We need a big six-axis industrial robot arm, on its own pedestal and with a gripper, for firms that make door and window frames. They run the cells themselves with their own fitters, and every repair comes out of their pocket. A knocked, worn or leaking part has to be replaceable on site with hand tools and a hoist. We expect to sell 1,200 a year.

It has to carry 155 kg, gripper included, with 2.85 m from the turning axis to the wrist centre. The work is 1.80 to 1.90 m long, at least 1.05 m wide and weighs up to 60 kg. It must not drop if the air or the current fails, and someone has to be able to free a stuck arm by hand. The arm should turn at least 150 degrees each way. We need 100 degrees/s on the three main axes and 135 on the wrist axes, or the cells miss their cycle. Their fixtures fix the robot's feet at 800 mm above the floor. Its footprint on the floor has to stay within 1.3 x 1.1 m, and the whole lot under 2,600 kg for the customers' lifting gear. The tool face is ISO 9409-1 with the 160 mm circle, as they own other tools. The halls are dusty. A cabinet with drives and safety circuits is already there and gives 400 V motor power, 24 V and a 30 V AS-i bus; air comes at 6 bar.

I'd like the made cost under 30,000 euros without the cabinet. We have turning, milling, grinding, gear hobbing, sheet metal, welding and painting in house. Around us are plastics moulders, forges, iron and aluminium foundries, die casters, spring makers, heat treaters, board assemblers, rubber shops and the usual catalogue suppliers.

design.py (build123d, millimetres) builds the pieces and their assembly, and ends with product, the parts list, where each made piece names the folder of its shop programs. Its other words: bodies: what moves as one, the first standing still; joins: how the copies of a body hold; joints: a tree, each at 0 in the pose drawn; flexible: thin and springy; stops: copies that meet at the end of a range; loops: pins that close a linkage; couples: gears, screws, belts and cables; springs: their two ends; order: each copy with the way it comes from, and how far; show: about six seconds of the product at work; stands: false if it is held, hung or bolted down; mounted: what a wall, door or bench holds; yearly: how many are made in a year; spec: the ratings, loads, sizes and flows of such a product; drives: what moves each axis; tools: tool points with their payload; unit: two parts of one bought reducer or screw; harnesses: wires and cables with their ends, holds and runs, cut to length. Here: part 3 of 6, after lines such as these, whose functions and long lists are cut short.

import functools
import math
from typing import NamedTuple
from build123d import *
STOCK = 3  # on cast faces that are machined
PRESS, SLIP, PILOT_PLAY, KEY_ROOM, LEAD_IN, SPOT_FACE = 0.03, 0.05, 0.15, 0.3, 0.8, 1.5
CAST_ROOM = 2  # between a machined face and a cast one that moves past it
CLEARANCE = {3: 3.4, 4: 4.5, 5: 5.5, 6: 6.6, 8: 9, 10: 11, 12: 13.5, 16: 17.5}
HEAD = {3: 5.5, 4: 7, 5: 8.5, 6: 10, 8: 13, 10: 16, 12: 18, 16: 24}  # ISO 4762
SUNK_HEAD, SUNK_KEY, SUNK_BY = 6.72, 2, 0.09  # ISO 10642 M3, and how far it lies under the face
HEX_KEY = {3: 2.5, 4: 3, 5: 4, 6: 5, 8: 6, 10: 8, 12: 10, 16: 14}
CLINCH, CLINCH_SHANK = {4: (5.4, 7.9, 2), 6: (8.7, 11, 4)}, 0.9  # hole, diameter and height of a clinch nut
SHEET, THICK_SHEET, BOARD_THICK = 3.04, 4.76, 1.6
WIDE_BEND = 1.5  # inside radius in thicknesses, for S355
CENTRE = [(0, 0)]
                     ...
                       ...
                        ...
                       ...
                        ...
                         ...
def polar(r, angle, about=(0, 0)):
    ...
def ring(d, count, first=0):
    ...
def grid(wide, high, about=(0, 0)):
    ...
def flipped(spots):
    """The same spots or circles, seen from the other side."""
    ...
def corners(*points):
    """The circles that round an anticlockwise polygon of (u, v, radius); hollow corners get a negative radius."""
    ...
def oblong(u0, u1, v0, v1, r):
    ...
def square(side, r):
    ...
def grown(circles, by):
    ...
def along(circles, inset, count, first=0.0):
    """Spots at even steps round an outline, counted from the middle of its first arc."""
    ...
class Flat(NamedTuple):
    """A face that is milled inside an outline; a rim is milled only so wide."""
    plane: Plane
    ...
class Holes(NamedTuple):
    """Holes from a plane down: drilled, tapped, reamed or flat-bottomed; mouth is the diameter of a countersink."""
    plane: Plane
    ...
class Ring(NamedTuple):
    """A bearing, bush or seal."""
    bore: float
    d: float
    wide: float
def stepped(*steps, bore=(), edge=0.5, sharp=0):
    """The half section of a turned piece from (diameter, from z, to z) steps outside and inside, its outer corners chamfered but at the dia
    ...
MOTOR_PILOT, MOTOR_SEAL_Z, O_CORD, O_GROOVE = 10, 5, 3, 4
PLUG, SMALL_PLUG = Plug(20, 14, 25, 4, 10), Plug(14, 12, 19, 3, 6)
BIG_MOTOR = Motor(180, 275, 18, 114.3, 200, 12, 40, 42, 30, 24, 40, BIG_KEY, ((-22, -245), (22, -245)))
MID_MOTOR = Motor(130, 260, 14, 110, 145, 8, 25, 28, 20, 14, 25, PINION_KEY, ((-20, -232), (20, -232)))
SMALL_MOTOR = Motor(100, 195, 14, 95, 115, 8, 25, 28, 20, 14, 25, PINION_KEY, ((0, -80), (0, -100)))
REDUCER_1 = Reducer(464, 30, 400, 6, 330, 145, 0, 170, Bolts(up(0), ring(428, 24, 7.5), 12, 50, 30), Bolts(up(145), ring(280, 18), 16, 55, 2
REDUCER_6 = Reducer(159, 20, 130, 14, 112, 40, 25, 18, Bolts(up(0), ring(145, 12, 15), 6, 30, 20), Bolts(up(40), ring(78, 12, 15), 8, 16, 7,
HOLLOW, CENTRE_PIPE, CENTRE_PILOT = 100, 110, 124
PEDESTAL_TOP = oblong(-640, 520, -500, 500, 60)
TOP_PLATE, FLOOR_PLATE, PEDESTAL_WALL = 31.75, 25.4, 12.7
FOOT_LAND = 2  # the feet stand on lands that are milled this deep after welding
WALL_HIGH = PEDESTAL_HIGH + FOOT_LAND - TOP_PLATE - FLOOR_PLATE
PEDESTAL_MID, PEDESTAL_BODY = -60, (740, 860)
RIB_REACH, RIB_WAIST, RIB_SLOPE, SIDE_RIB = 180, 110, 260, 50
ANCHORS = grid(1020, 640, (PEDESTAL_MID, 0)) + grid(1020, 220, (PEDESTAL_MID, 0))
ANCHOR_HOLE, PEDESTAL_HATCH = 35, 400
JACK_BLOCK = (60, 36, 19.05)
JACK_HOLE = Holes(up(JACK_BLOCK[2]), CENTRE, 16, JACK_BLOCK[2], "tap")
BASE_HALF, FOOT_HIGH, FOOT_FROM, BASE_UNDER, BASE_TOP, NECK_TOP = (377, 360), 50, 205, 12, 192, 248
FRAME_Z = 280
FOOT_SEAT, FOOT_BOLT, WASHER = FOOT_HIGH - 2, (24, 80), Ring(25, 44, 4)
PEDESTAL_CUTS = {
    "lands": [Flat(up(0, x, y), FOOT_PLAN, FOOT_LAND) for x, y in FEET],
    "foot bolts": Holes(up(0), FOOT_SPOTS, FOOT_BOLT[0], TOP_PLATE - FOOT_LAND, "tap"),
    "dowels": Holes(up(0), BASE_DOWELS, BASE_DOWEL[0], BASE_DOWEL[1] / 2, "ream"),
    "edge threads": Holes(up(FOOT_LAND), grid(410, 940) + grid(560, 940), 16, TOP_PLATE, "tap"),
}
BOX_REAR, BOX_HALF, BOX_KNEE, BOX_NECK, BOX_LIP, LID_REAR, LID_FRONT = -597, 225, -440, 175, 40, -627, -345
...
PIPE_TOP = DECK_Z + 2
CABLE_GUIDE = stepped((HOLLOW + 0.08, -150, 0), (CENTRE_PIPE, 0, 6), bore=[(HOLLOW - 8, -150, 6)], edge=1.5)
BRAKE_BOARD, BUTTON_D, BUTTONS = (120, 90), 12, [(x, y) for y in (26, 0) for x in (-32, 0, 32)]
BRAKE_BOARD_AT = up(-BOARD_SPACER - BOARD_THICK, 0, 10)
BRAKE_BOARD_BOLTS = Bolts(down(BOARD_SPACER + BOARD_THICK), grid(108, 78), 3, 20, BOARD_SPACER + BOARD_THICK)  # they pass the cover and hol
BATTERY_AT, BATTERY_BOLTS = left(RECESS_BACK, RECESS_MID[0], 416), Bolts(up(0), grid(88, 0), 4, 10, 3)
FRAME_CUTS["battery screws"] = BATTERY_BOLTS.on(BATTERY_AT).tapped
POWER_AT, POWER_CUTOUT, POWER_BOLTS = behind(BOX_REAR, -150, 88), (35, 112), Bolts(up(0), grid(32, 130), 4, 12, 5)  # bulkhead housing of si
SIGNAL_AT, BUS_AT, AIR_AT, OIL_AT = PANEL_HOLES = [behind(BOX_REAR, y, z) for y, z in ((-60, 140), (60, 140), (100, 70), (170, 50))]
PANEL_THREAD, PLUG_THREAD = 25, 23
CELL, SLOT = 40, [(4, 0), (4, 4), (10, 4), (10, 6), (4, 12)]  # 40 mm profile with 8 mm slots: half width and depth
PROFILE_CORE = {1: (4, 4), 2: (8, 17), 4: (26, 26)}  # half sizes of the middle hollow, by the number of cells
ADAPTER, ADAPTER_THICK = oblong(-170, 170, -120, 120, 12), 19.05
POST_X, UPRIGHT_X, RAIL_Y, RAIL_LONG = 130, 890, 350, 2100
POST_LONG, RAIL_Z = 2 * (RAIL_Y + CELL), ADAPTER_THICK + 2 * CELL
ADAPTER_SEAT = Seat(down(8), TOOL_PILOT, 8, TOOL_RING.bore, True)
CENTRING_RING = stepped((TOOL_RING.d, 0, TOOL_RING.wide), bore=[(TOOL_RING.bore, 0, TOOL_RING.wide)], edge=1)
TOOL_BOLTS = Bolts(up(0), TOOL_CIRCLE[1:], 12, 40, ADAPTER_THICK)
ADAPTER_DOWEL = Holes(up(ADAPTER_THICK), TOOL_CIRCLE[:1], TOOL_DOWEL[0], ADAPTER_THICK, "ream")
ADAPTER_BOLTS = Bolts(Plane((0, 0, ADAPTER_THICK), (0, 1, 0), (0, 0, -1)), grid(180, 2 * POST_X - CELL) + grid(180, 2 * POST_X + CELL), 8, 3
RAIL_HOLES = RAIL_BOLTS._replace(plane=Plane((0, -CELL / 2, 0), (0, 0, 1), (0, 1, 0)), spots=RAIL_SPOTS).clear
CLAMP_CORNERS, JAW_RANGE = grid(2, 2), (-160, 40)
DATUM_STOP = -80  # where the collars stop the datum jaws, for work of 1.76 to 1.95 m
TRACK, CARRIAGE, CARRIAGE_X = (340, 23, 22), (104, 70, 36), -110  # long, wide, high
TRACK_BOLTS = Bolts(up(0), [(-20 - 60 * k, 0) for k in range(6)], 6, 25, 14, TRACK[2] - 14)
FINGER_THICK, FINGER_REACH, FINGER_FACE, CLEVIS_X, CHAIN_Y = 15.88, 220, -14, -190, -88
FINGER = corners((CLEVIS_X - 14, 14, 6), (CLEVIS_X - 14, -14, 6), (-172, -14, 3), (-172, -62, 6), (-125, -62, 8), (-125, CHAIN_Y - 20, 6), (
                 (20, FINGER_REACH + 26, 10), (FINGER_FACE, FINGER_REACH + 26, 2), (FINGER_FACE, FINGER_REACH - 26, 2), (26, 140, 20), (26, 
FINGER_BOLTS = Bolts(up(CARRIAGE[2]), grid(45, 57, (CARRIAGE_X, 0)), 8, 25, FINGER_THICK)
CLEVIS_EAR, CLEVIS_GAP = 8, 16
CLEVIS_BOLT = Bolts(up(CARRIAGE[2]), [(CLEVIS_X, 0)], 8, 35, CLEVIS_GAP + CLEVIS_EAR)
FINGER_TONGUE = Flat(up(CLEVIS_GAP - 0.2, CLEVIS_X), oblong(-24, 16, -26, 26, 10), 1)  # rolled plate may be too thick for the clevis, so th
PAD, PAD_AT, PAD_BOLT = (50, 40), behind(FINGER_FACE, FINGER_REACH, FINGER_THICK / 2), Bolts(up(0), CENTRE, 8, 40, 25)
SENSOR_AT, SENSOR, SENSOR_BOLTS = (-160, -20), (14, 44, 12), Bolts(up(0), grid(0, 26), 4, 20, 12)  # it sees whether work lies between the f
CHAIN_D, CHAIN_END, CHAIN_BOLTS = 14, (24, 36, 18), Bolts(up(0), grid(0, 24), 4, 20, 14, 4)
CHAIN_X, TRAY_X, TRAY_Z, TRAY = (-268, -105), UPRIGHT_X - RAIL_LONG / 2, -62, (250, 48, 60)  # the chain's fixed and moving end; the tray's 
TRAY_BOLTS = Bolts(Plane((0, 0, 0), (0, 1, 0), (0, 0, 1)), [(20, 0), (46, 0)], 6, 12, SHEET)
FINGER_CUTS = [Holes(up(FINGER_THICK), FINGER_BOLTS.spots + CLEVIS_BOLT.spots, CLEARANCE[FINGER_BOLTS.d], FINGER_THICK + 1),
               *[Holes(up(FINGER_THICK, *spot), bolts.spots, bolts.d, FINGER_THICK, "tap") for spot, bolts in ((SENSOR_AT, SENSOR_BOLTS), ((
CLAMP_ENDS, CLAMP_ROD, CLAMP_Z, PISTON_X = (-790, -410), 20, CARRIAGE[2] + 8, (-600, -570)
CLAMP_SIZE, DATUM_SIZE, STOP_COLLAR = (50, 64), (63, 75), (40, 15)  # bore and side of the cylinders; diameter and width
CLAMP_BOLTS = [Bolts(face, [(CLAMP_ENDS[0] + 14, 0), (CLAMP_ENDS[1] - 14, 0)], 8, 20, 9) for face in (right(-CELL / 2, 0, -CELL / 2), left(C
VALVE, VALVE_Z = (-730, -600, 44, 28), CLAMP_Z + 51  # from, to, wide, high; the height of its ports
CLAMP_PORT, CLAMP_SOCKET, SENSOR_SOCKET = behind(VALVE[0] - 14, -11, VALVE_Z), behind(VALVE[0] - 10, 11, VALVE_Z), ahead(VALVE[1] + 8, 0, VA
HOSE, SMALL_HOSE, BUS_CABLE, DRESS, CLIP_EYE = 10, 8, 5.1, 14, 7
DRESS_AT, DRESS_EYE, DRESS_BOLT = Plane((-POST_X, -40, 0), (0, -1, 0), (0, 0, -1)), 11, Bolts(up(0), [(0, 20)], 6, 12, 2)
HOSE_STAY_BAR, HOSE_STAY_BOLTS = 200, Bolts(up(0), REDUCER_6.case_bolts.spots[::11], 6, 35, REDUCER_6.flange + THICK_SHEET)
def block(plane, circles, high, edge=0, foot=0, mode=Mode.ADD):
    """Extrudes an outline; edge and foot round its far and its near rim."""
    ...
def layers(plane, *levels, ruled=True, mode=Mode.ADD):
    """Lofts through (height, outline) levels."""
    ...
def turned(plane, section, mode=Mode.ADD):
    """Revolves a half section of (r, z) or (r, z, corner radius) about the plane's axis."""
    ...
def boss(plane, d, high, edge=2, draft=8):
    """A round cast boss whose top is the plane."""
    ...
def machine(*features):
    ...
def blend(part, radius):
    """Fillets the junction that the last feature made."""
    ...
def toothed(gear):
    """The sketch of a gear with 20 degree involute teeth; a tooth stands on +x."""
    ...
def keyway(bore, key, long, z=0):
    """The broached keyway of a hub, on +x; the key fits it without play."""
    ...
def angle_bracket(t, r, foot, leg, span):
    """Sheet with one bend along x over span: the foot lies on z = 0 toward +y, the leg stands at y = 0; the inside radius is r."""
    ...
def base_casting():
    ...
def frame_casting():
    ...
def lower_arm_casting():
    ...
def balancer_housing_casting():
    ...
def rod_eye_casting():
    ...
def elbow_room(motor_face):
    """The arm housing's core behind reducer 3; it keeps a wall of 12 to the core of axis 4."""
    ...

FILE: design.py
@functools.cache
def arm_housing_casting():
    motor_face = ELBOW_Y - MOTOR_3.origin.Y
    with BuildPart() as part:
        turned(ahead(0), [(0, CASE_RIM), (HOUSING_R - 8, CASE_RIM), (HOUSING_R - 8, 180, 60), (HOUSING_R, 205, 30), (HOUSING_R, HOUSING_NOSE + STOCK, 8), (0, HOUSING_NOSE + STOCK)])
        turned(AXIS_3, [(0, STOCK), (168, STOCK), (168, -62, 25), (108, -125, 40), (104, motor_face + 10), (0, motor_face + 10)])
        blend(part, 14)
        block(MOTOR_3.offset(-STOCK), square(BIG_MOTOR.frame + 6, 24), 44, 10)
        block(ahead(CASE_RIM - STOCK), CASE_PLAN, CASE_FRONT - CASE_RIM + STOCK - 1, 10)
        turned(ahead(0), [(0, CASE_FLOOR), (140, CASE_FLOOR), (140, CASE_FRONT - 4), (HOUSING_R - 6, -112, 40), (HOUSING_R - 10, -80), (0, -80)])
        block(MOTOR_4.offset(-STOCK), square(MID_MOTOR.frame + 4, 20), 20)
        block(up(70), oblong(-104, 228, -40, 76, 18), HOUSING_R + 2 - 70, 8)
        for seat in HOUSING_DAMPERS:
            side = Plane(seat.origin, -seat.z_dir, seat.z_dir.cross(Vector(0, 1, 0)))
            block(side.offset(-STOP_HALF), STOP_HEEL, 2 * STOP_HALF, 3, 3)
        for place in OIL_3:
            boss(place.offset(SPOT_FACE), 36, 50, draft=3)
        block(right(-70), [(110, -180, 40), (212, -182, 30), (186, -48, 30), (140, -22, 30), (70, -80, 30)], 66, 8, 8)
        block(ahead(HOUSING_NOSE), oblong(-220, -110, -220, -120, 4), 20, mode=Mode.SUBTRACT)
        block(right(-85), oblong(-198, -130, -186, -100, 8), 45, 6, 6)
        block(right(-92), [(-188, -176, 5), (-156, -240, 5), (-150, -176, 5)], 22, 3, 3)
        turned(ahead(0), [(0, -170), (72, -170), (72, REAR_BEARING_X - STOCK), (68, REAR_BEARING_X - STOCK), (68, -100), (101, -85, 15), (101, 122, 15), (83, 134), (83, FRONT_BEARING_X + STOCK), (87, FRONT_BEARING_X + STOCK),
                          (87, FRONT_SEAL_X + STOCK), (97, FRONT_SEAL_X + STOCK), (97, FRONT_SEAL_X + FRONT_SEAL.wide), (107, FRONT_SEAL_X + FRONT_SEAL.wide, 3), (107, 260), (0, 260)], Mode.SUBTRACT)
        add(elbow_room(motor_face), mode=Mode.SUBTRACT)
        block(ahead(CASE_RIM - 10), grown(CASE_PLAN, -CASE_RIM_WIDE), CASE_FLOOR - CASE_RIM + 10, 4, mode=Mode.SUBTRACT)
        boss(IDLER_SEAT.offset(SHAFT_BEARING.wide), 62, 4, 1)
        block(MOTOR_4.offset(-10), [(0, 0, MID_MOTOR.core / 2)], 40, mode=Mode.SUBTRACT)
        for place, motor in ((MOTOR_3, BIG_MOTOR), (MOTOR_4, MID_MOTOR)):
            block(place.offset(-STOCK - 80), square(motor.frame + 24, 30), 80, mode=Mode.SUBTRACT)
    return part.part


@functools.cache
def gear_cover_casting():
    plan = flipped(CASE_PLAN)
    with BuildPart() as part:
        layers(up(0), (-STOCK, plan), (GEAR_COVER_HIGH, grown(plan, -3)))
        fillet(part.edges().group_by(Axis.Z)[-1], 26)
        layers(up(0), (-STOCK, grown(plan, -CASE_RIM_WIDE)), (GEAR_COVER_HIGH - 20, grown(plan, -CASE_RIM_WIDE - 3)), (GEAR_COVER_HIGH - GEAR_COVER_WALL, grown(plan, -CASE_RIM_WIDE - 10)), mode=Mode.SUBTRACT)
        boss(down(COVER_BEARING_Z - SHAFT_BEARING.wide, *COVER_IDLER), 64, GEAR_COVER_HIGH - COVER_BEARING_Z + SHAFT_BEARING.wide - 4, draft=3)
        boss(down(GEAR_COVER_HIGH - 8 - REAR_SEAL.wide), 130, 12)
        turned(up(0), [(0, 30), (50, 30), (48, 70), (0, 70)], Mode.SUBTRACT)
        for spot, outside in zip(GEAR_COVER_BOLTS.spots, along(plan, -20, 12, 0.5)):
            layers(up(0), (GEAR_COVER_BOLTS.grip, [(*spot, 8), (*outside, 10)]), (GEAR_COVER_HIGH + 1, [(*spot, 9.5), (*outside, 11.5)]), mode=Mode.SUBTRACT)
    return part.part


@functools.cache
def arm_tube_casting():
    flange, front = TUBE_LONG - EXTENDER_BOLTS.grip - STOCK, TUBE_LONG + STOCK
    with BuildPart() as part:
        turned(ahead(0), [(0, -STOCK), (96, -STOCK), (98, 268, 20), (91, 290, 20), (91, flange, 5), (119, flange, 2), (119, front), (0, front)])
        layers(HATCH_AT, (-45, grown(HATCH_PLAN, 12)), (-3, grown(HATCH_PLAN, 6)), (0, grown(HATCH_PLAN, 3)))
        block(right(-75, 328), [(-10, 0, 17), (10, 0, 17)], 21, 3)
        block(right(-92, 328), [(-10, 0, 7), (10, 0, 7)], 6, foot=2, mode=Mode.SUBTRACT)
        turned(ahead(0), [(0, -10), (55, -10), (55, 32, 6), (84, 40, 8), (85, 262, 20), (78, 288, 20), (78, front), (0, front)], Mode.SUBTRACT)
        block(HATCH_AT.offset(-50), grown(HATCH_PLAN, -17), 60, mode=Mode.SUBTRACT)
    return part.part


@functools.cache
def extender_casting():
    flange, end = EXTENDER - WRIST_BOLTS.grip - STOCK, 5 + STOCK
    with BuildPart() as part:
        turned(ahead(0), [(77, -end), (119, -end), (119, 36, 6), (94, 42, 8), (88, flange, 3), (114, flange, 2), (114, EXTENDER + end), (77, EXTENDER + end)])
        block(up(82, HOSE_TIE.origin.X), oblong(-27, 27, -18, 18, 6), HOSE_TIE.origin.Z - 82, 2)
    return part.part

@functools.cache
def wrist_housing_casting():
    with BuildPart() as part:
        layers(ahead(0), *[(x, oblong(-w, w, -h, h, r)) for x, w, h, r in WRIST_ROWS], ruled=False)
        block(ahead(-WRIST_LONG - STOCK), [(0, 0, 114)], 16, 1)
        layers(right(0), (FORK_HALF, GEAR_CHEEK_INSIDE), (CHEEK_FLOOR - 1, grown(GEAR_CHEEK, -1)), (GEAR_RIM + STOCK, GEAR_CHEEK))
        block(left(FORK_HALF), CABLE_CHEEK, CHEEK_RIM - FORK_HALF + STOCK, foot=8)
        for side, (x, _, r) in ((right, GEAR_CHEEK[2]), (left, CABLE_CHEEK[1])):
            turned(side(0, x - 12), [(0, 50), (r + 22, 50), (r + 20, 78, 30), (r - 6, 112, 30), (r - 14, CHEEK_RIM), (0, CHEEK_RIM)])
        block(right(-CHEEK_FLOOR), grown(GEAR_CHEEK, -CHEEK_WALL), 50, foot=2, mode=Mode.SUBTRACT)
        block(left(CHEEK_FLOOR), grown(CABLE_CHEEK, -16), 40, foot=3, mode=Mode.SUBTRACT)
        block(left(MOTOR_5.origin.Y + STOCK), [(MOTOR_5.origin.X + 33, -33, 30), (MOTOR_5.origin.X + 33, 33, 30), (-322, 0, 75)], 220, mode=Mode.SUBTRACT)
        layers(ahead(0), (-450, square(170, 80)), (-370, oblong(-80, 96, -104, 104, 70)), (-310, oblong(-80, 92, -102, 102, 55)), (-255, oblong(-78, 88, -82, 82, 40)), mode=Mode.SUBTRACT)
        block(GROMMET_AT.offset(-22), [(0, 0, GROMMET[0] / 2 - STOCK)], 50, mode=Mode.SUBTRACT)
        block(right(150), [(0, 0, TILT_CORE / 2)], 300, mode=Mode.SUBTRACT)
        block(MOTOR_5.offset(-10), [(0, 0, SMALL_MOTOR.core / 2)], 50, mode=Mode.SUBTRACT)
    return part.part


@functools.cache
def wrist_cover_casting():
    with BuildPart() as part:
        layers(up(0), (-STOCK, GEAR_CHEEK), (24, grown(GEAR_CHEEK, -2)), (WRIST_CROWN, grown(GEAR_CHEEK, -32)))
        fillet([e for e in part.edges() if e.bounding_box().min.Z > 23 and e.bounding_box().size.Z < 0.1], 10)
        boss(up(WRIST_CROWN + 2), 108, 4, 1, 30)
        layers(up(0), (-STOCK, grown(GEAR_CHEEK, -CHEEK_WALL)), (WRIST_BOSS_Z + 3, grown(GEAR_CHEEK, -CHEEK_WALL - 3)), mode=Mode.SUBTRACT)
        for x, size in WRIST_SHAFTS:
            boss(down(WRIST_BOSS_Z, x), size.d + 16, 5, 1)
    return part.part


@functools.cache
def cable_cover_casting():
    with BuildPart() as part:
        layers(up(0), (-STOCK, CABLE_CHEEK), (12, grown(CABLE_CHEEK, -1)), (CABLE_COVER_HIGH, grown(CABLE_CHEEK, -20)))
        fillet([e for e in part.edges() if e.bounding_box().min.Z > 11 and e.bounding_box().size.Z < 0.1], 12)
        layers(up(0), (-STOCK, grown(CABLE_CHEEK, -17)), (16, grown(CABLE_CHEEK, -18)), (CABLE_COVER_HIGH - 6, grown(CABLE_CHEEK, -28)), mode=Mode.SUBTRACT)
    return part.part


@functools.cache
def tilt_housing_casting():
    front = AXIS_6.origin.X + STOCK
    with BuildPart() as part:
        layers(ahead(0), (TILT_REAR - STOCK, TILT_PLAN), (70, TILT_PLAN), (112, square(2 * TILT_R - 4, TILT_R - 4)))
        block(ahead(100), [(0, 0, TILT_R)], front - 100, foot=2)
        block(right(TILT_HALF + STOCK), [(0, 0, 53)], 2 * (TILT_HALF + STOCK), 2, 2)
        for place in OIL_6:
            boss(place.offset(SPOT_FACE), 28, 10, 1)
        block(behind(MOTOR_6.origin.X - STOCK), square(SMALL_MOTOR.frame + 22, 28), 200, mode=Mode.SUBTRACT)
        turned(ahead(0), [(0, 80), (SMALL_MOTOR.core / 2, 80), (SMALL_MOTOR.core / 2, 106), (48, 106), (48, 120), (58, 120), (58, front), (0, front)], Mode.SUBTRACT)
        block(left(0), [(0, 0, SUPPORT_BORE / 2 + CAST_ROOM)], 100, mode=Mode.SUBTRACT)
    return part.part


@functools.cache
def motor_cap_casting():
    dome = square(122, 28)
    with BuildPart() as part:
        layers(up(0), (0, dome), (MOTOR_CAP_HIGH, grown(dome, -6)))
        fillet(part.edges().group_by(Axis.Z)[-1], 18)
        layers(up(0), (-STOCK, TILT_PLAN), (MOTOR_CAP_BOLTS.grip, grown(TILT_PLAN, -0.5)))
        layers(up(0), (-STOCK, grown(dome, -5)), (MOTOR_CAP_HIGH - 16, grown(dome, -10.5)), (MOTOR_CAP_HIGH - 6, grown(dome, -20)), mode=Mode.SUBTRACT)
    return part.part


def machined(casting, cuts):
    with BuildPart() as part:
        add(casting)
        machine(cuts)
    return part.part


def make_base(): return machined(base_casting(), BASE_CUTS)
def make_frame(): return machined(frame_casting(), FRAME_CUTS)
def make_lower_arm(): return machined(lower_arm_casting(), ARM_CUTS)
def make_balancer_housing(): return machined(balancer_housing_casting(), BARREL_CUTS)
def make_rod_eye(): return machined(rod_eye_casting(), EYE_CUTS)
def make_arm_housing(): return machined(arm_housing_casting(), HOUSING_CUTS)
def make_gear_cover(): return machined(gear_cover_casting(), GEAR_COVER_CUTS)
def make_arm_tube(): return machined(arm_tube_casting(), TUBE_CUTS)
def make_wrist_housing(): return machined(wrist_housing_casting(), WRIST_CUTS)
def make_wrist_cover(): return machined(wrist_cover_casting(), WRIST_COVER_CUTS)
def make_cable_cover(): return machined(cable_cover_casting(), CABLE_COVER_CUTS)
def make_tilt_housing(): return machined(tilt_housing_casting(), TILT_CUTS)
def make_motor_cap(): return machined(motor_cap_casting(), MOTOR_CAP_CUTS)


def make_extender():
    with BuildPart() as part:
        add(extender_casting())
        for end in (behind(0), ahead(EXTENDER)):
            turned(end, [(70, 20), *SPIGOT, (SPIGOT[-1][0], 20)], Mode.SUBTRACT)
        machine(EXTENDER_CUTS)
    return part.part


# ---------------------------------------------------------------- pedestal and sheet metal
def pedestal_top_blank():
    with BuildPart() as part:
        block(up(FOOT_LAND - TOP_PLATE), PEDESTAL_TOP, TOP_PLATE)
        Hole(PEDESTAL_HATCH / 2)
    return part.part


def make_pedestal_top(): return machined(pedestal_top_blank(), PEDESTAL_CUTS)


def make_pedestal_foot():
    with BuildPart() as part:
        block(up(0), PEDESTAL_TOP, FLOOR_PLATE)
        with Locations((PEDESTAL_MID, 0)):
            Hole(PEDESTAL_BODY[0] / 2 - 70)
        with Locations(*ANCHORS):
            Hole(ANCHOR_HOLE / 2)
    return part.part


def make_pedestal_side():
    """A side wall, which runs on past the end walls as their gussets."""
    reach, waist = PEDESTAL_BODY[0] / 2 + RIB_REACH, PEDESTAL_BODY[0] / 2 + RIB_WAIST
    edge = [(reach, 0), (reach, 30), (waist, RIB_SLOPE), (waist, WALL_HIGH - RIB_SLOPE), (reach, WALL_HIGH - 30), (reach, WALL_HIGH)]
    with BuildPart() as part:
        with BuildSketch():
            Polygon(*edge, *[(-x, z) for x, z in reversed(edge)], align=None)
        extrude(amount=PEDESTAL_WALL)
    return part.part


def plate(wide, high, thick):
    with BuildPart() as part:
        Box(wide, high, thick, align=(Align.CENTER, Align.MIN, Align.MIN))
    return part.part


def make_pedestal_end(): return plate(PEDESTAL_BODY[1] - 2 * PEDESTAL_WALL, WALL_HIGH, PEDESTAL_WALL)
def make_pedestal_rib(): return plate(SIDE_RIB, WALL_HIGH, PEDESTAL_WALL)


def make_lifting_block():
    with BuildPart() as part:
        block(up(0), oblong(-JACK_BLOCK[0] / 2, JACK_BLOCK[0] / 2, -JACK_BLOCK[1] / 2, JACK_BLOCK[1] / 2, 3), JACK_BLOCK[2])
        machine(JACK_HOLE)
    return part.part


def pierce(plane, spots, d, deep=20):
    with Locations(*[plane.location * Pos(*spot) for spot in spots]):
        Cylinder(d / 2, 2 * deep, mode=Mode.SUBTRACT)


def make_bottom_plate():
    arm, side, end = FOOT_FROM - 3, BASE_HALF[1] - 8, BOTTOM_END
    quarter = [(end, 135, 8), (end - 45, arm, 8), (arm, arm, 3), (arm, side - 35, 8), (135, side, 8)]
    with BuildPart() as part:
        block(up(0), corners(*[(x * i, y * j, r) for i, j in ((1, 1), (-1, 1), (-1, -1), (1, -1)) for x, y, r in quarter[::i * j]]), SHEET)
        pierce(up(0), BOTTOM_BOLTS.spots, CLEARANCE[BOTTOM_BOLTS.d])
        pierce(BASE_TIE, TIE_BOLTS.spots, CLINCH[TIE_BOLTS.d][0])
    return part.part


def make_connector_box():
    with BuildPart() as part:
        with BuildSketch(up(BASE_UNDER)):
            with BuildLine():
                FilletPolyline(BOX_PATH, radius=1.5 * SHEET)
            trace(line_width=SHEET)
        extrude(amount=BASE_TOP - BOX_RIM - BASE_UNDER, dir=(0, 0, 1))
        pierce(BOX_BOLTS.plane, BOX_BOLTS.spots, CLEARANCE[BOX_BOLTS.d], 4)
        pierce(POWER_AT, POWER_BOLTS.spots, CLINCH[POWER_BOLTS.d][0])
        with Locations(POWER_AT):
            Box(*POWER_CUTOUT, 20, mode=Mode.SUBTRACT)
        for socket in PANEL_HOLES:
            pierce(socket, CENTRE, PANEL_THREAD + 0.5)
    return part.part


def both_halves(*half):
    return corners(*half, *flipped(half))


def make_connector_floor():
    """Its tongue runs under the base's cable door, up to the bottom plate."""
    with BuildPart() as part:
        block(up(0), both_halves(*BOX_EDGE, (-BOTTOM_END, BOX_EDGE[-1][1], 3)), SHEET)
    return part.part


def make_connector_rim():
    with BuildPart() as part:
        block(up(0), both_halves(*BOX_EDGE), BOX_RIM)
        block(up(0), both_halves(*BOX_MOUTH), BOX_RIM, mode=Mode.SUBTRACT)
        pierce(up(0), RIM_BOLTS.spots, RIM_BOLTS.d)
    return part.part


def make_lid_gasket():
    with BuildPart() as part:
        block(up(0), both_halves(*BOX_EDGE, *LID_NOTCH), GASKET)
        block(up(0), both_halves(*BOX_MOUTH), GASKET, mode=Mode.SUBTRACT)
        for bolts in (LID_BOLTS, RIM_BOLTS):
            pierce(up(0), bolts.spots, CLEARANCE[bolts.d])
    return part.part


def make_connector_lid():
    with BuildPart() as part:
        block(up(0), both_halves((LID_REAR, -BOX_HALF - 6, 15), (BOX_KNEE, -BOX_HALF - 6, 15), (-BASE_HALF[0], -BOX_NECK - 4, 15), *LID_NOTCH), THICK_SHEET)
        for bolts in (LID_BOLTS, RIM_BOLTS):
            pierce(up(0), bolts.spots, CLEARANCE[bolts.d])
    return part.part


def make_sync_plate():
    """Axis 1 is at its zero when the frame's mark stands in the notch."""
    with BuildPart() as part:
        block(up(0), SYNC_PLATE, SHEET)
        block(up(0), [(0, 36, 1.6), (0, 46, 1.6)], SHEET, mode=Mode.SUBTRACT)
        pierce(up(0), SYNC_BOLTS.spots, CLEARANCE[SYNC_BOLTS.d])
    return part.part


def tie_bracket(hole):
    """An angle with a window: a cable tie goes round the bar above it."""
    half = TIE_LONG / 2
    with BuildPart() as part:
        angle_bracket(SHEET, SHEET, [(half, TIE_FOOT), (-half, TIE_FOOT)], [(half, TIE_LEG), (-half, TIE_LEG)], (-half, half))
        fillet(part.edges().filter_by(Axis.Y).group_by(Axis.Z)[-1], 6)
        fillet(part.edges().filter_by(Axis.Z).group_by(Axis.Y)[-1], 6)
        block(right(1), oblong(-13, 13, 14, TIE_LEG - TIE_BAR, 3), 6, mode=Mode.SUBTRACT)
        pierce(up(0), TIE_BOLTS.spots, hole)
    return part.part


def make_tie_bracket(): return tie_bracket(CLEARANCE[TIE_BOLTS.d])
def make_arm_bracket(): return tie_bracket(CLINCH[TIE_BOLTS.d][0])


def make_conduit_bar():
    """A bar along the extender, above its flanges; the conduit is tied to it twice."""
    half, (start, end, low, high) = TIE_LONG / 2, CONDUIT_BAR
    with BuildPart() as part:
        angle_bracket(SHEET, SHEET, [(half, TIE_FOOT), (-half, TIE_FOOT)], [(half, low), (end, low), (end, high), (start, high), (start, low), (-half, low)], (-half, half))
        fillet(part.edges().filter_by(Axis.Y).filter_by_position(Axis.Z, low, high), 5)
        fillet(part.edges().filter_by(Axis.Z).group_by(Axis.Y)[-1], 6)
        pierce(up(0), TIE_BOLTS.spots, CLEARANCE[TIE_BOLTS.d])
    return part.part


def mast(t, wide, high, bolts):
    """An angle whose leg runs along the harness; a cable tie goes round the neck under its head."""
    side = [(wide / 2, high - 55), (8, high - 40), (8, high - 12), (15, high - 9), (15, high)]
    foot = bolts.spots[0][1] + 11
    with BuildPart() as part:
        angle_bracket(t, WIDE_BEND * t, [(wide / 2, foot), (-wide / 2, foot)], side + [(-x, z) for x, z in reversed(side)], (-wide / 2, wide / 2))
        fillet(part.edges().filter_by(Axis.Y).filter_by_position(Axis.Z, high - 60, high), 3)
        fillet(part.edges().filter_by(Axis.Z).group_by(Axis.Y)[-1], 8)
        pierce(up(0), bolts.spots, CLEARANCE[bolts.d])
    return part.part


def make_harness_mast(): return mast(THICK_SHEET, MAST_WIDE, MAST_HIGH, MAST_BOLTS)
def make_wrist_bracket(): return mast(SHEET, TAIL_WIDE, TAIL_HIGH, TIE_BOLTS)


def make_coil_plate():
    play = math.degrees(NOTCH_PLAY / TONGUE_R)
    tongue = Wire.make_polygon([(*polar(r, NOTCH[0] + play), z) for r, z in ((TONGUE_R, 0), (DRUM_D, 0), (DRUM_D, SHEET), (TONGUE_R, SHEET))])
    with BuildPart() as part:
        block(up(0), [(0, 0, COIL_PLATE.d / 2)], COIL_PLATE.wide)
        pierce(up(0), CENTRE, COIL_PLATE.bore)
        revolve(Face(tongue), Axis.Z, NOTCH[1] - NOTCH[0] - 2 * play)
        machine(PLATE_HOLES)
    return part.part


def make_shoulder_stay():
    """The leaning stay with a cross head, from which the harness swings into the lower arm."""
    half, foot = STAY_WIDE / 2, STAY_BOLTS.spots[0][1] + 14
    side = [(60, -26), (STAY_LONG - 70, -22), (STAY_LONG - 56, -11), (STAY_LONG - 28, -11), (STAY_LONG - 24, -42), (STAY_LONG, -42)]
    arm = [polar(v, STAY_LEAN + 90, polar(u, STAY_LEAN, (0, 20))) for u, v in side + flipped(side)]
    with BuildPart() as part:
        angle_bracket(THICK_SHEET, WIDE_BEND * THICK_SHEET, [(half, foot), (-half, foot)], [(half, 30), *arm, (-half, 30)], (-half, half))
        fillet(part.edges().filter_by(Axis.Y).filter_by_position(Axis.Z, 60, STAY_LONG), 4)
        fillet(part.edges().filter_by(Axis.Z).group_by(Axis.Y)[-1], 8)
        block(right(1), [(*polar(u, STAY_LEAN, (0, 20)), 5) for u in STAY_SLOT], THICK_SHEET + 2, mode=Mode.SUBTRACT)
        pierce(up(0), STAY_BOLTS.spots, CLEARANCE[STAY_BOLTS.d])
    return part.part


def make_board_cover():
    with BuildPart() as part:
        block(up(0), RECESS_PLAN, SHEET)
        pierce(up(0), RECESS_BOLTS.spots, CLEARANCE[RECESS_BOLTS.d])
        pierce(BRAKE_BOARD_AT, BUTTONS, BUTTON_D + 0.8)
        pierce(BRAKE_BOARD_AT, BRAKE_BOARD_BOLTS.spots, CLEARANCE[BRAKE_BOARD_BOLTS.d])
    return part.part


def make_entry_plate():
    with BuildPart() as part:
        block(up(0), ENTRY_PLATE, THICK_SHEET)
        block(up(0), grown(ENTRY_PLAN, -2.5), THICK_SHEET, mode=Mode.SUBTRACT)
        pierce(up(0), ENTRY_BOLTS.spots, CLEARANCE[ENTRY_BOLTS.d])
    return part.part


def make_button_guard():
    """The brake buttons lie sunk in it, so that no knock releases a brake."""
    with BuildPart() as part:
        block(up(0), grown(oblong(-BRAKE_BOARD[0] / 2, BRAKE_BOARD[0] / 2, -BRAKE_BOARD[1] / 2, BRAKE_BOARD[1] / 2, 4), 3), THICK_SHEET)
        pierce(up(0), BUTTONS, BUTTON_D + 6)
        pierce(up(0), BRAKE_BOARD_BOLTS.spots, BRAKE_BOARD_BOLTS.d)
    return part.part


def make_cover_gasket():
    with BuildPart() as part:
        block(up(0), RECESS_PLAN, GASKET)
        block(up(0), grown(RECESS_PLAN, -RECESS_WALL), GASKET, mode=Mode.SUBTRACT)
        pierce(up(0), RECESS_BOLTS.spots, CLEARANCE[RECESS_BOLTS.d])
    return part.part


def make_tube_hatch():
    with BuildPart() as part:
        block(up(0), HATCH_PLAN, HATCH_BOLTS.grip)
        pierce(up(0), HATCH_BOLTS.spots, CLEARANCE[HATCH_BOLTS.d])
    return part.part


def make_balancer_plate():
    with BuildPart() as part:
        block(up(0), [(0, 0, BARREL_FLANGE / 2 - 1)], REAR_PLATE)
        Hole(REAR_HOLE / 2 - 10)
        pierce(up(0), REAR_BOLTS.spots, CLEARANCE[REAR_BOLTS.d])
        pierce(up(0), CAP_BOLTS.spots, CAP_BOLTS.d)
    return part.part


def board(size, bolts, pegs=()):
    with BuildPart() as part:
        Box(*size, BOARD_THICK, align=(Align.CENTER, Align.CENTER, Align.MIN))
        pierce(up(0), bolts.spots, 3.2)
        for peg in pegs:
            pierce(up(0), [peg], 3)
    return part.part


def make_measurement_board(): return board(BOARD_SIZE, BOARD_BOLTS, BOARD_PEGS)
def make_brake_board(): return board(BRAKE_BOARD, BRAKE_BOARD_BOLTS)


# ---------------------------------------------------------------- gripper
def slotted(across, high):
    """The section of an aluminium profile of so many cells: its outline and its hollows."""
    rim = []
    for k, (cells, other) in enumerate([(across, high), (high, across)] * 2):
        side = [(1.5 - cells * CELL / 2, 0), *[(CELL * (n + 0.5 - cells / 2) + way * u, v) for n in range(cells) for way in (-1, 1) for u, v in SLOT[::-way]], (cells * CELL / 2 - 1.5, 0)]
        rim += [tuple(round(c, 1) for c in polar(v - other * CELL / 2, 90 * k + 90, polar(u, 90 * k))) for u, v in side]
    rooms = [(*spot, 3, 3) for spot in grid(across * CELL - 10, high * CELL - 10)] + [(0, 0, *PROFILE_CORE[across * high])]
    return rim, [[(u + i * wide, v + j * tall) for i, j in ((1, 1), (-1, 1), (-1, -1), (1, -1))] for u, v, wide, tall in rooms]


def profile(across, high, long, *cuts):
    rim, hollows = slotted(across, high)
    with BuildPart() as part:
        with BuildSketch():
            Polygon(*rim, align=None)
            for hollow in hollows:
                Polygon(*hollow, align=None, mode=Mode.SUBTRACT)
        extrude(amount=long / 2, both=True)
        if cuts:
            machine(*cuts)
    return part.part


def make_gripper_post(): return profile(2, 2, POST_LONG)
def make_gripper_rail(): return profile(2, 1, RAIL_LONG, RAIL_HOLES)
def make_gripper_upright(): return profile(1, 1, POST_LONG)


def adapter_blank():
    with BuildPart() as part:
        block(up(0), ADAPTER, ADAPTER_THICK)
        Hole(ADAPTER_SEAT.core / 2)
    return part.part


def make_gripper_adapter(): return machined(adapter_blank(), [TOOL_BOLTS.clear, ADAPTER_BOLTS.clear, ADAPTER_DOWEL, ADAPTER_SEAT, DRESS_BOLT.on(DRESS_AT).tapped])


def make_chain_tray():
    """An energy chain lies on its leg; it is tapped at both ends, to serve left and right."""
    half, shelf, foot = TRAY[0] / 2, *TRAY[1:]
    with BuildPart() as part:
        angle_bracket(SHEET, SHEET, [(half, 14), (20, foot), (-20, foot), (-half, 14)], [(half, shelf), (-half, shelf)], (-half, half))
        fillet(part.edges().filter_by(Axis.Y).group_by(Axis.Z)[-1], 5)
        fillet(part.edges().filter_by(Axis.Z).filter_by_position(Axis.Y, 10, foot), 5)
        pierce(TRAY_BOLTS.plane, TRAY_BOLTS.spots, CLEARANCE[TRAY_BOLTS.d])
        for side in (-1, 1):
            pierce(right(0, side * (TRAY_X - CHAIN_X[0]), -CHAIN_Y - 3 * CELL / 2), CHAIN_BOLTS.spots, CHAIN_BOLTS.d, 4)
    return part.part


def make_hose_stay():
    """A strap under two screws of reducer 6; a cable tie goes round the bar at its end."""
    with BuildPart() as part:
        block(up(0), oblong(60, HOSE_STAY_BAR + TIE_BAR / 2, -27, 27, 4), THICK_SHEET)
        block(up(0, HOSE_STAY_BAR - TIE_BAR / 2), oblong(-24, 0, -15, 15, 3), THICK_SHEET, mode=Mode.SUBTRACT)
        Hole(REDUCER_6.spigot / 2)
        pierce(up(0), HOSE_STAY_BOLTS.spots, CLEARANCE[HOSE_STAY_BOLTS.d])
    return part.part


def finger_blank():
    with BuildPart() as part:
        block(up(0), FINGER, FINGER_THICK)
        machine(FINGER_CUTS)
    return part.part


def make_gripper_finger(): return machined(finger_blank(), FINGER_TONGUE)


# ---------------------------------------------------------------- turned pieces and gears
def revolved(section, *cuts):
    with BuildPart() as part:
        turned(up(0), section)
        if cuts:
            machine(*cuts)
    return part.part


def spanner_flats(across, start, end):
    return [Flat(Plane((side * across / 2, 0, 0), (0, 0, 1), (side, 0, 0)), oblong(start, end, -32, 32, 8), 5) for side in (1, -1)]


POST_CUTS = {"spanner flat": spanner_flats(POST_FLATS[0], POST_FLATS[1], POST_FLATS[2] + 10)}
ROD_CUTS = {"piston screws": PISTON_BOLTS.on(up(-PISTON_THICK)).tapped}


def make_stop_pin(): return revolved(STOP_PIN)
def make_calibration_post(): return revolved(POST, POST_CUTS)
def make_cable_guide(): return revolved(CABLE_GUIDE)

def make_trunnion_pin(): return revolved(TRUNNION_PIN, PIN_PULLER)
def make_balancer_cap(): return revolved(REAR_CAP, CAP_BOLTS.clear)
def make_guide_sleeve(): return revolved(GUIDE, GUIDE_BOLTS.clear)
def make_piston(): return revolved(PISTON, PISTON_BOLTS.clear)
def make_piston_rod(): return revolved(ROD, ROD_CUTS)
def make_front_shaft(): return revolved(FRONT_SHAFT, SHAFT_BOLTS.clear, PULLER)
def make_tube_shaft(): return revolved(TUBE_SHAFT, TUBE_BOLTS.clear, TUBE_KEY_SEAT, BUSH_SEATS)
def make_tube_bush(): return revolved(TUBE_BUSH)
def make_cable_tube(): return revolved([(CABLE_TUBE[0] / 2 - wall, z) for wall, z in ((0, 0), (0, CABLE_TUBE_LONG), (CABLE_TUBE[1], CABLE_TUBE_LONG), (CABLE_TUBE[1], 0))])
def make_trunnion_liner(): return revolved(LINER, LINER_CUTS)
def make_eye_spacer(): return revolved(EYE_SPACER)
def make_centring_ring(): return revolved(CENTRING_RING)
def make_support_trunnion(): return revolved(SUPPORT, SUPPORT_CUTS)
def make_tool_flange(): return revolved(TOOL_FLANGE, TOOL_FLANGE_CUTS)


def preload_section(stock=0):
    ends = (-stock, PRELOAD_RING.wide + stock)
    return stepped((PRELOAD_RING.d, *ends), bore=[(PRELOAD_RING.bore, *ends)], edge=0.3 + stock)


def make_preload_ring(): return revolved(preload_section())


def gear(form, steps, bore=(), cuts=(), key=None):
    with BuildPart() as part:
        turned(up(0), stepped(*[(form.root - 0.2 if d == form.tip else d, *ends) for d, *ends in steps], bore=bore))
        rim = Face(toothed(form).outer_wire(), [Wire.make_circle(form.root / 2 - 2)])
        extrude(up(next(start for d, start, _ in steps if d == form.tip)) * rim, form.wide, dir=(0, 0, 1))
        if cuts:
            machine(*cuts)
        if key:
            keyway(bore[0][0], key, bore[-1][2])
    return part.part


def wheel_steps(form, bore=WHEEL_BORE):
    return [(form.tip, 0, form.wide)], [(bore, 0, form.wide)]


def make_pinion_1(): return gear(PINION_1, PINION_1_STEPS, cuts=[BIG_MOTOR.keyseat])
def make_pinion_4(): return gear(PINION_4, PINION_4_STEPS, cuts=[MID_MOTOR.keyseat])
def make_pinion_5(): return gear(PINION_5, PINION_5_STEPS, cuts=[SMALL_MOTOR.keyseat])
def make_pinion_shaft_4(): return gear(IDLER_4, IDLER_4_STEPS, cuts=[KEY_SEAT_4])
def make_pinion_shaft_5a(): return gear(IDLER_5A, IDLER_5A_STEPS, cuts=[KEY_SEAT_5A])
def make_pinion_shaft_5b(): return gear(IDLER_5B, IDLER_5B_STEPS, cuts=[KEY_SEAT_5B])
def make_wheel_4(): return gear(WHEEL_4, *wheel_steps(WHEEL_4), key=SMALL_KEY)
def make_wheel_5a(): return gear(WHEEL_5A, *wheel_steps(WHEEL_5A), key=SMALL_KEY)
def make_wheel_5b(): return gear(WHEEL_5B, *wheel_steps(WHEEL_5B, WHEEL_5B_BORE), key=SMALL_KEY)
def make_centre_gear(): return gear(CENTRE_GEAR, *CENTRE_GEAR_STEPS, cuts=CENTRE_BOLTS.clear)
def make_tube_gear(): return gear(TUBE_GEAR, *TUBE_GEAR_STEPS, key=TUBE_KEY)
def make_tilt_gear(): return gear(TILT_GEAR, *TILT_GEAR_STEPS, cuts=[TILT_GEAR_BOLTS.clear, HUB_PIN_HOLES])


def sleeve(bore, d, start, end, edge=0.3):
    return revolved(stepped((d, start, end), bore=[(bore, start, end)], edge=edge))


def coil_spring(d, wire, *_, long=SPRING_FITTED):
    return revolved([(d / 2 - wire, 0), (d / 2, 0), (d / 2, long), (d / 2 - wire, long)])


def make_outer_spring(): return coil_spring(*OUTER_SPRING)
def make_inner_spring(): return coil_spring(*INNER_SPRING)
def make_core_spring(): return coil_spring(*CORE_SPRING, long=SPRING_FITTED - CORE_SEAT)


# ---------------------------------------------------------------- bought parts
def hexagon(plane, across, high, mode=Mode.ADD):
    extrude(plane * Face(Wire.make_polygon(ring(across / math.cos(math.radians(30)), 6))), high, dir=plane.z_dir, mode=mode)


@functools.cache
def make_screw(d, length):
    with BuildPart() as part:
        turned(up(0), [(0, -length), (d / 2 - 0.5, -length), (d / 2, 0.5 - length), (d / 2, 0), (HEAD[d] / 2, 0), (HEAD[d] / 2, 0.9 * d), (HEAD[d] / 2 - 0.1 * d, d), (0, d)])
        hexagon(down(d), HEX_KEY[d], 0.55 * d, Mode.SUBTRACT)
    return part.part


@functools.cache
def make_plate_screw():
    r, long = PLATE_BOLTS.d / 2, PLATE_BOLTS.length
    with BuildPart() as part:
        turned(up(0), [(0, -long), (0.8 * r, -long), (r, 0.2 * r - long), (r, r - SUNK_HEAD / 2), (SUNK_HEAD / 2, 0), (0, 0)])
        hexagon(down(0), SUNK_KEY, 1.1, Mode.SUBTRACT)
    return part.part


def make_lock_plug():
    """A soft slug, hammered until it fills the socket of a balancer plate's screw: no key opens the plate on the springs."""
    with BuildPart() as part:
        hexagon(down(REAR_BOLTS.d), HEX_KEY[REAR_BOLTS.d], 0.55 * REAR_BOLTS.d)
    return part.part


def make_foot_bolt():
    with BuildPart() as part:
        turned(up(0), stepped((FOOT_BOLT[0], -FOOT_BOLT[1], 1), edge=0.6))
        hexagon(up(0), 36, 15)
    return part.part


@functools.cache
def make_screw_plug(plug):
    with BuildPart() as part:
        turned(up(0), stepped((plug.d, -plug.long, 0), (plug.head, 0, plug.high)))
        hexagon(down(plug.high), plug.key, 7, Mode.SUBTRACT)
    return part.part


@functools.cache
def make_ring(size): return sleeve(size.bore, size.d, 0, size.wide)
def make_inner_ring(size): return make_ring(size._replace(d=size.bore + 0.4 * (size.d - size.bore)))
def make_outer_ring(size): return make_ring(size._replace(bore=size.bore + 0.4 * (size.d - size.bore) + 0.06))
def make_dowel(d, long): return revolved(stepped((d, 0, long), edge=d / 10))
def make_spring_pin(): return sleeve(HUB_PIN.bore, HUB_PIN.d, 0, HUB_PIN.wide, 0.8)
def make_shim(): return sleeve(TILT_SHIM.bore, TILT_SHIM.d, 0, TILT_SHIM.wide, 0.1)
def make_finger_pad(): return revolved(stepped((PAD[0], 0, PAD[1]), bore=[(CLEARANCE[PAD_BOLT.d], 0, PAD_BOLT.grip), (HEAD[PAD_BOLT.d] + 4, PAD_BOLT.grip, PAD[1])], edge=1))


def make_damper():
    long, wide, thick = DAMPER
    with BuildPart() as part:
        block(up(0), oblong(-long / 2, long / 2, -wide / 2, wide / 2, 5), thick, 3)
        machine(DAMPER_BOLTS._replace(sink=thick - DAMPER_BOLTS.grip).clear)
    return part.part


def make_clinch_nut(d):
    hole, across, high = CLINCH[d]
    return revolved(stepped((hole, -CLINCH_SHANK, 0), (across, 0, high), bore=[(d, -CLINCH_SHANK, high)], edge=0.1))


def make_lip_seal(size):
    lip, rim = size.bore / 2 - 0.2, size.d / 2 + 0.1
    return revolved([(lip + 1, 0), (rim, 0), (rim, size.wide), (rim - 2.5, size.wide), (rim - 2.5, 2.5), (lip + 3.5, 2.5), (lip + 3, size.wide - 1), (lip, size.wide - 1), (lip, size.wide - 3)])


def make_circlip():
    with BuildPart() as part:
        add(make_ring(EYE_CIRCLIP))
        Box(EYE_CIRCLIP.d, 16, 10, align=(Align.MIN, Align.CENTER, Align.CENTER), mode=Mode.SUBTRACT)
        pierce(up(0), [polar((EYE_CIRCLIP.bore + EYE_BEARING.d) / 4, side * 18) for side in (-1, 1)], 2.5)
    return part.part


def make_end_cover(d, deep):
    rim = d / 2 + 0.15
    return revolved([(0, -2.5), (rim - 3, -2.5), (rim - 3, -deep), (rim - 0.8, -deep), (rim, 1.5 - deep), (rim, -1.2), (rim - 1.5, 0), (0, 0)])


def make_key(key):
    with BuildPart() as part:
        block(up(0), grown(key.circles, -0.01), key.high)
    return part.part


def make_lock_nut():
    with BuildPart() as part:
        add(make_ring(LOCK_NUT))
        with PolarLocations(LOCK_NUT.d / 2, 4):
            Box(8, 10, 3 * LOCK_NUT.wide, mode=Mode.SUBTRACT)
    return part.part


def motor_rooms(motor):
    """Radius of a motor's inside, and where its winding, brake and resolver lie."""
    return motor.frame * 0.37, [(round(-motor.length * a), round(-motor.length * b)) for a, b in ((0.6, 0.1), (0.78, 0.64), (0.94, 0.86))]


def motor_sockets(motor):
    """The mouths of the power socket and of the signal socket."""
    return [Plane((-motor.frame / 2 - (4 if motor is SMALL_MOTOR else 16), y, z), (0, 1, 0), (-1, 0, 0)) for y, z in motor.sockets]


@functools.cache
def make_motor_housing(motor):
    half, notch = motor.frame / 2 - 3, polar(motor.circle / 2, 45)[0] - HEAD[motor.screw] / 2 - 3
    body = corners(*[(*polar(v, 90 * k + 90, polar(u, 90 * k)), r) for k in range(4) for u, v, r in ((half, notch, 4), (notch, notch, 9), (notch, half, 4))])
    inside, (winding, brake, resolver) = motor_rooms(motor)
    pilot, journal, groove = (motor.pilot - SLIP) / 2, motor.shaft / 2 + 0.04, motor.pilot / 2 - 0.8 * O_CORD
    near, far = MOTOR_SEAL_Z - O_GROOVE / 2, MOTOR_SEAL_Z + O_GROOVE / 2
    with BuildPart() as part:
        block(down(0), square(motor.frame, 0.13 * motor.frame), motor.flange)
        block(down(0), grown(body, -1.5), motor.length - 6)
        for start, end in ((motor.flange, -winding[0]), (2 - winding[0], 2 - brake[0]), (4 - brake[0], motor.length)):
            block(down(-start), body, end - start, 3 * (end == motor.length))
        turned(up(0), [(0, 0), (pilot, 0), (pilot, near), (groove, near), (groove, far), (pilot, far), (pilot, MOTOR_PILOT - 1), (pilot - 1, MOTOR_PILOT), (0, MOTOR_PILOT)])
        for mouth, d in zip(motor_sockets(motor), (26, 20)):
            shell = oblong(-d / 2 + 2, d / 2 - 2, -6.5, 6.5, 2) if motor is SMALL_MOTOR else [(0, 0, d / 2)]
            block(mouth.offset(-20), shell, 20)
            block(mouth.offset(-9 if motor is SMALL_MOTOR else -2), grown(shell, -1.5), 9, mode=Mode.SUBTRACT)
        turned(up(0), [(0, MOTOR_PILOT), (0, resolver[0] - 6), (inside, resolver[0] - 6), (inside, resolver[1]), (journal, resolver[1]), (journal, brake[0]), (inside, brake[0]), (inside, winding[1]), (journal, winding[1]), (journal, MOTOR_PILOT)], Mode.SUBTRACT)
        machine(motor.bolts.clear)
    return part.part


@functools.cache
def make_motor_rotor(motor):
    inside, (winding, brake, resolver) = motor_rooms(motor)
    with BuildPart() as part:
        turned(up(0), stepped((motor.shaft, resolver[0], motor.stub)))
        for d, start, end in ((1.2 * inside, winding[0] + 4, winding[1] - 0.2), (1.6 * inside, brake[1] + 0.3, brake[1] + 5), (motor.shaft + 10, resolver[0], resolver[1] - 0.2)):
            turned(up(0), stepped((d, start, end)))
        machine(Holes(up(motor.stub), CENTRE, motor.stem, motor.stem_long + 1, "flat"))
        keyway(motor.stem, motor.key, motor.stem_long, motor.stub - motor.stem_long)
    return part.part


def make_motor_winding(motor):
    inside, rooms = motor_rooms(motor)
    return sleeve(1.2 * inside + 1.5, 2 * inside, *rooms[0])


def make_motor_brake(motor):
    inside, rooms = motor_rooms(motor)
    return sleeve(motor.shaft + 6, 2 * inside, *rooms[1])


def make_motor_resolver(motor):
    return sleeve(motor.shaft + 11, motor.shaft + 32, *motor_rooms(motor)[1][2])


def o_ring(spigot, z):
    """An O-ring in the groove of a spigot; the bore squeezes it by a fifth."""
    with BuildPart() as part:
        with Locations((0, 0, z)):
            Torus(spigot / 2 - 0.3 * O_CORD, O_CORD / 2)
    return part.part


def make_motor_o_ring(motor): return o_ring(motor.pilot, MOTOR_SEAL_Z)
def make_reducer_o_ring(unit): return o_ring(unit.spigot, -O_GROOVE / 2)


def reducer_rooms(unit):
    """The main bearing's size, where the two lie, and where the case ends."""
    nose = round(unit.face * 0.85)
    bearing = Ring(unit.output, round(unit.output + 0.6 * (unit.spigot - unit.output)), round((nose + unit.back) * 0.16))
    return bearing, (-unit.back, nose - round(1.5 * bearing.wide)), nose


def reducer_posts(unit):
    """The carrier's three posts and the three eccentric shafts between them."""
    circle = unit.output * (0.74 if unit is REDUCER_1 else 0.54)
    return [(*spot, unit.output * (0.09, 0.055)[k % 2]) for k, spot in enumerate(ring(circle, 6))]


def make_reducer_case(unit):
    bearing, (rear, front), nose = reducer_rooms(unit)
    inside = [(bearing.d, rear, rear + bearing.wide), (unit.output + 4, rear + bearing.wide, front), (bearing.d, front, front + bearing.wide), (unit.output + 0.2, front + bearing.wide, nose)]
    return revolved(stepped((unit.spigot, rear, -O_GROOVE), (unit.spigot - 1.6 * O_CORD, -O_GROOVE, 0), (unit.d, 0, unit.flange), (unit.spigot - 1, unit.flange, nose), bore=inside), unit.case_bolts.clear)


def make_reducer_bearing(unit):
    bearing = reducer_rooms(unit)[0]
    return make_ring(bearing._replace(bore=bearing.bore + 0.08))


def make_reducer_discs(unit):
    bearing, (rear, front), _ = reducer_rooms(unit)
    thick = (front - rear - bearing.wide - 2) / 2
    with BuildPart() as part:
        for k, throw in enumerate((1.5, -1.5)):
            block(up(rear + bearing.wide + 1 + k * thick), [(throw, 0, unit.output / 2)], thick)
        for hole in reducer_posts(unit) + [(0, 0, unit.pinion / 2 + 4)]:
            block(up(rear), [hole], unit.face, mode=Mode.SUBTRACT)
    return part.part


def make_reducer_carrier(unit):
    bearing, (rear, front), _ = reducer_rooms(unit)
    with BuildPart() as part:
        turned(up(0), stepped((unit.output, rear, rear + bearing.wide + 1), bore=[(unit.pinion + 0.1, rear, rear + bearing.wide + 1)]))
        for post in reducer_posts(unit):
            block(up(rear), [post], front - rear)
        turned(up(0), stepped((unit.output, front - 1, unit.face), edge=1))
        if unit.gears:
            for u, v, r in reducer_posts(unit)[1::2]:
                block(up(-unit.gears - 2), [(u, v, 0.7 * r)], unit.gears + 2 + rear)
                block(up(-unit.gears), [(u, v, math.hypot(u, v) - unit.pinion / 2 - 0.2)], 0.7 * (unit.gears + rear))
        else:
            turned(up(0), stepped((CENTRE_PIPE, FRAME_Z - PIPE_TOP, front), edge=1))
            Hole(HOLLOW / 2)
            machine(DRAIN_PORT)
        machine(unit.output_bolts.tapped)
    return part.part


def make_input_gear(unit, motor, motor_face):
    """The reducer's input gear, whose stem is pressed and keyed into the motor's shaft."""
    return revolved(stepped((motor.stem + PRESS, -motor.stem_long, 0), (unit.pinion, 0, motor_face - motor.stub - unit.back - 1)), motor.keyseat)


def make_input_sleeve():
    """The hollow input of reducer 1, which carries the centre gear."""
    bearing, (rear, front), _ = reducer_rooms(REDUCER_1)
    face, collar, end = FRAME_Z - CENTRE_GEAR_Z, rear + bearing.wide + 1.2, front - 1.2
    section = stepped((CENTRE_PILOT, face - 10, face), (REDUCER_1.pinion, face, collar), (REDUCER_1.pinion + 6, collar, end), bore=[(CENTRE_PIPE + 0.1, face - 10, end)])
    return revolved(section, CENTRE_BOLTS.on(down(face)).tapped)


def make_battery():
    with BuildPart() as part:
        block(up(0), oblong(-50, 50, -7, 7, 6), BATTERY_BOLTS.grip)
        block(up(0), oblong(-36, 36, -12, 12, 4), 40, 3)
        machine(BATTERY_BOLTS.clear)
    return part.part


def make_brake_button(): return revolved(stepped((15, 0, BOARD_SPACER), (BUTTON_D, BOARD_SPACER, BOARD_SPACER + 5), (9, BOARD_SPACER + 5, BOARD_SPACER + 7)))


def make_entry_seal():
    with BuildPart() as part:
        block(down(0), grown(ENTRY_PLAN, 0.3), ENTRY_DEEP, 2)
        block(up(-0.1 * ENTRY_FLANGE), grown(ENTRY_PLAN, 4), ENTRY_FLANGE)
        for name, d in ENTRY_CABLES.items():
            pierce(up(0, -ENTRY_X[name]), CENTRE, d - ENTRY_GRIP)
    return part.part


def make_wrist_grommet():
    with BuildPart() as part:
        turned(up(0), stepped((GROMMET[0] + 0.6, 0, GROMMET[1]), edge=1))
        for hole in GROMMET_WAYS:
            block(up(0), [hole], GROMMET[1], mode=Mode.SUBTRACT)
    return part.part


def make_drain_elbow():
    with BuildPart() as part:
        turned(up(0), stepped((SMALL_PLUG.d, -SMALL_PLUG.long, 0), (SMALL_PLUG.head, 0, DRAIN_DROP - 10)))
        hexagon(up(DRAIN_DROP - 12), SMALL_PLUG.head, 22)
        block(behind(0, 0, DRAIN_DROP), [(0, 0, 8)], -DRAIN_MOUTH.origin.X, 1)
    return part.part


def make_power_socket():
    with BuildPart() as part:
        block(up(0), oblong(-21.5, 21.5, -70, 70, 4), POWER_BOLTS.grip)
        block(up(0), oblong(-21, 21, -60, 60, 5), 26)
        block(down(0), oblong(-17, 17, -55, 55, 2), 12)
        machine(POWER_BOLTS.clear)
    return part.part


def make_power_hood():
    with BuildPart() as part:
        layers(up(26), (0, oblong(-21.5, 21.5, -60, 60, 6)), (46, oblong(-20, 20, -48, 48, 8)))
        hexagon(up(72), 36, 10)
        turned(up(0), stepped((34, 82, 100), edge=3))
    return part.part


def panel_fitting(*outside):
    """A round socket or hose fitting that a nut holds in a panel."""
    with BuildPart() as part:
        turned(up(0), stepped((PANEL_THREAD, -20, 0), (PLUG_THREAD, 0, 18), *outside, edge=1))
        hexagon(up(0), 30, 6)
    return part.part


def make_signal_socket(): return panel_fitting()
def make_signal_plug(): return revolved(stepped((27, 9, 62), (21, 62, 80)), Holes(down(9), CENTRE, PLUG_THREAD, 9, "flat"))
def make_air_fitting(): return panel_fitting((27, 18, 34), (21, 34, 52))
def make_drain_coupling(): return panel_fitting((27, 18, 34))


def slot_foot(long):
    half = [(SLOT[2][0] - 0.4, SLOT[2][1]), (SLOT[3][0] - 0.4, SLOT[3][1]), (SLOT[4][0] + 0.4, SLOT[4][1] - 0.8)]
    extrude(ahead(0) * Face(Wire.make_polygon([(side * u, -v) for side in (-1, 1) for u, v in half[::-side]])), long / 2, both=True)


def make_slot_nut(d):
    with BuildPart() as part:
        slot_foot(22)
        Hole(d / 2)
    return part.part


def make_clip(d):
    with BuildPart() as part:
        slot_foot(8)
        block(down(0), square(2 * SLOT[0][0], 1), SLOT[1][1])
        block(ahead(-5), corners((-8, 0, 0.5), (8, 0, 0.5), (8, 2 * CLIP_EYE, 6), (-8, 2 * CLIP_EYE, 6)), 10)
        pierce(ahead(0, 0, CLIP_EYE), CENTRE, d)
    return part.part


def make_dress_clamp():
    with BuildPart() as part:
        block(ahead(-8), [(0, DRESS_EYE, DRESS_EYE - 0.5)], 16)
        block(up(0), oblong(-7.5, 7.5, -2, 28, 3), DRESS_BOLT.grip)
        pierce(ahead(0, 0, DRESS_EYE), CENTRE, DRESS + 1)
        machine(DRESS_BOLT.clear)
    return part.part


def make_guide_track():
    long, wide, high = TRACK
    with BuildPart() as part:
        block(ahead(-long), oblong(-wide / 2, wide / 2, 0, high, 1), long)
        for side in (-1, 1):
            block(ahead(-long), [(side * (wide / 2 + 1), high - 9, 4)], long, mode=Mode.SUBTRACT)
        machine(TRACK_BOLTS.clear)
    return part.part


def make_guide_carriage():
    long, wide, high = CARRIAGE
    with BuildPart() as part:
        block(ahead(CARRIAGE_X - long / 2), oblong(-24, 24, 5.5, high - 1, 2), long)
        block(ahead(CARRIAGE_X - 39), oblong(-wide / 2, wide / 2, high - 14, high, 1), 78)
        block(ahead(-TRACK[0]), grown(oblong(-TRACK[1] / 2, TRACK[1] / 2, 0, TRACK[2], 1), 0.03), TRACK[0], mode=Mode.SUBTRACT)
        machine(FINGER_BOLTS.tapped)
    return part.part


def air_cylinder(bore, side):
    """Rear cap, barrel, front cap and rod lock on two saddles that straddle the rail, with the valve on top."""
    (rear, front), axis, cheek = CLAMP_ENDS, ahead(0, 0, CLAMP_Z), CELL / 2 + CLAMP_BOLTS[0].grip
    inner, outer = (x + end for x, end in zip(PISTON_X, JAW_RANGE))
    with BuildPart() as part:
        block(axis.offset(rear), oblong(4 - side / 2, side / 2 - 4, 4 - side / 2, side / 2, 5), front - rear)
        for start, end in ((rear, inner), (outer, outer + 28), (outer + 30, front)):
            block(axis.offset(start), square(side, 6), end - start)
        for x, _ in CLAMP_BOLTS[0].spots:
            block(ahead(x - 14), oblong(-cheek, cheek, -32, CLAMP_Z - 25, 3), 28)
        block(ahead(rear), oblong(-CELL / 2, CELL / 2, -CELL, 0, 1), front - rear, mode=Mode.SUBTRACT)
        block(up(CLAMP_Z + side / 2), oblong(*VALVE[:2], -VALVE[2] / 2, VALVE[2] / 2, 2), VALVE_Z - CLAMP_Z + (VALVE[3] - side) / 2, 1)
        for port, d in ((CLAMP_PORT, 14), (CLAMP_SOCKET, 12), (SENSOR_SOCKET, 8)):
            block(port.offset(-16), [(0, 0, d / 2)], 16, 0.5)
        block(axis.offset(inner), [(0, 0, bore / 2)], outer - inner, mode=Mode.SUBTRACT)
        block(axis.offset(outer), [(0, 0, CLAMP_ROD / 2)], front - outer, mode=Mode.SUBTRACT)
        machine([bolts.clear for bolts in CLAMP_BOLTS])
    return part.part


def cylinder_rod(bore, collar=None):
    """Piston, rod and clevis."""
    with BuildPart() as part:
        turned(ahead(0, 0, CLAMP_Z), stepped((bore - 0.1, *PISTON_X), (CLAMP_ROD - 0.08, PISTON_X[1], CLEVIS_X - 30)))
        if collar:
            block(ahead(CLAMP_ENDS[1] - DATUM_STOP, 0, CLAMP_Z), [(0, 0, collar[0] / 2)], collar[1], 1, 1)
        block(up(CARRIAGE[2] - CLEVIS_EAR, CLEVIS_X), oblong(-36, 12, -13, 13, 4), CLEVIS_BOLT.grip + CLEVIS_EAR)
        block(up(CARRIAGE[2], CLEVIS_X), oblong(-17, 20, -20, 20, 1), CLEVIS_BOLT.grip - CLEVIS_EAR, mode=Mode.SUBTRACT)
        machine(CLEVIS_BOLT.clear, CLEVIS_BOLT.tapped)
    return part.part


def make_clamp_cylinder(): return air_cylinder(*CLAMP_SIZE)
def make_datum_cylinder(): return air_cylinder(*DATUM_SIZE)
def make_clamp_rod(): return cylinder_rod(CLAMP_SIZE[0])
def make_datum_rod(): return cylinder_rod(DATUM_SIZE[0], STOP_COLLAR)


def make_work_sensor():
    wide, long, high = SENSOR
    with BuildPart() as part:
        block(up(0), oblong(-wide / 2, wide / 2, -long / 2, long / 2, 2), high, 1)
        machine(SENSOR_BOLTS.clear)
    return part.part
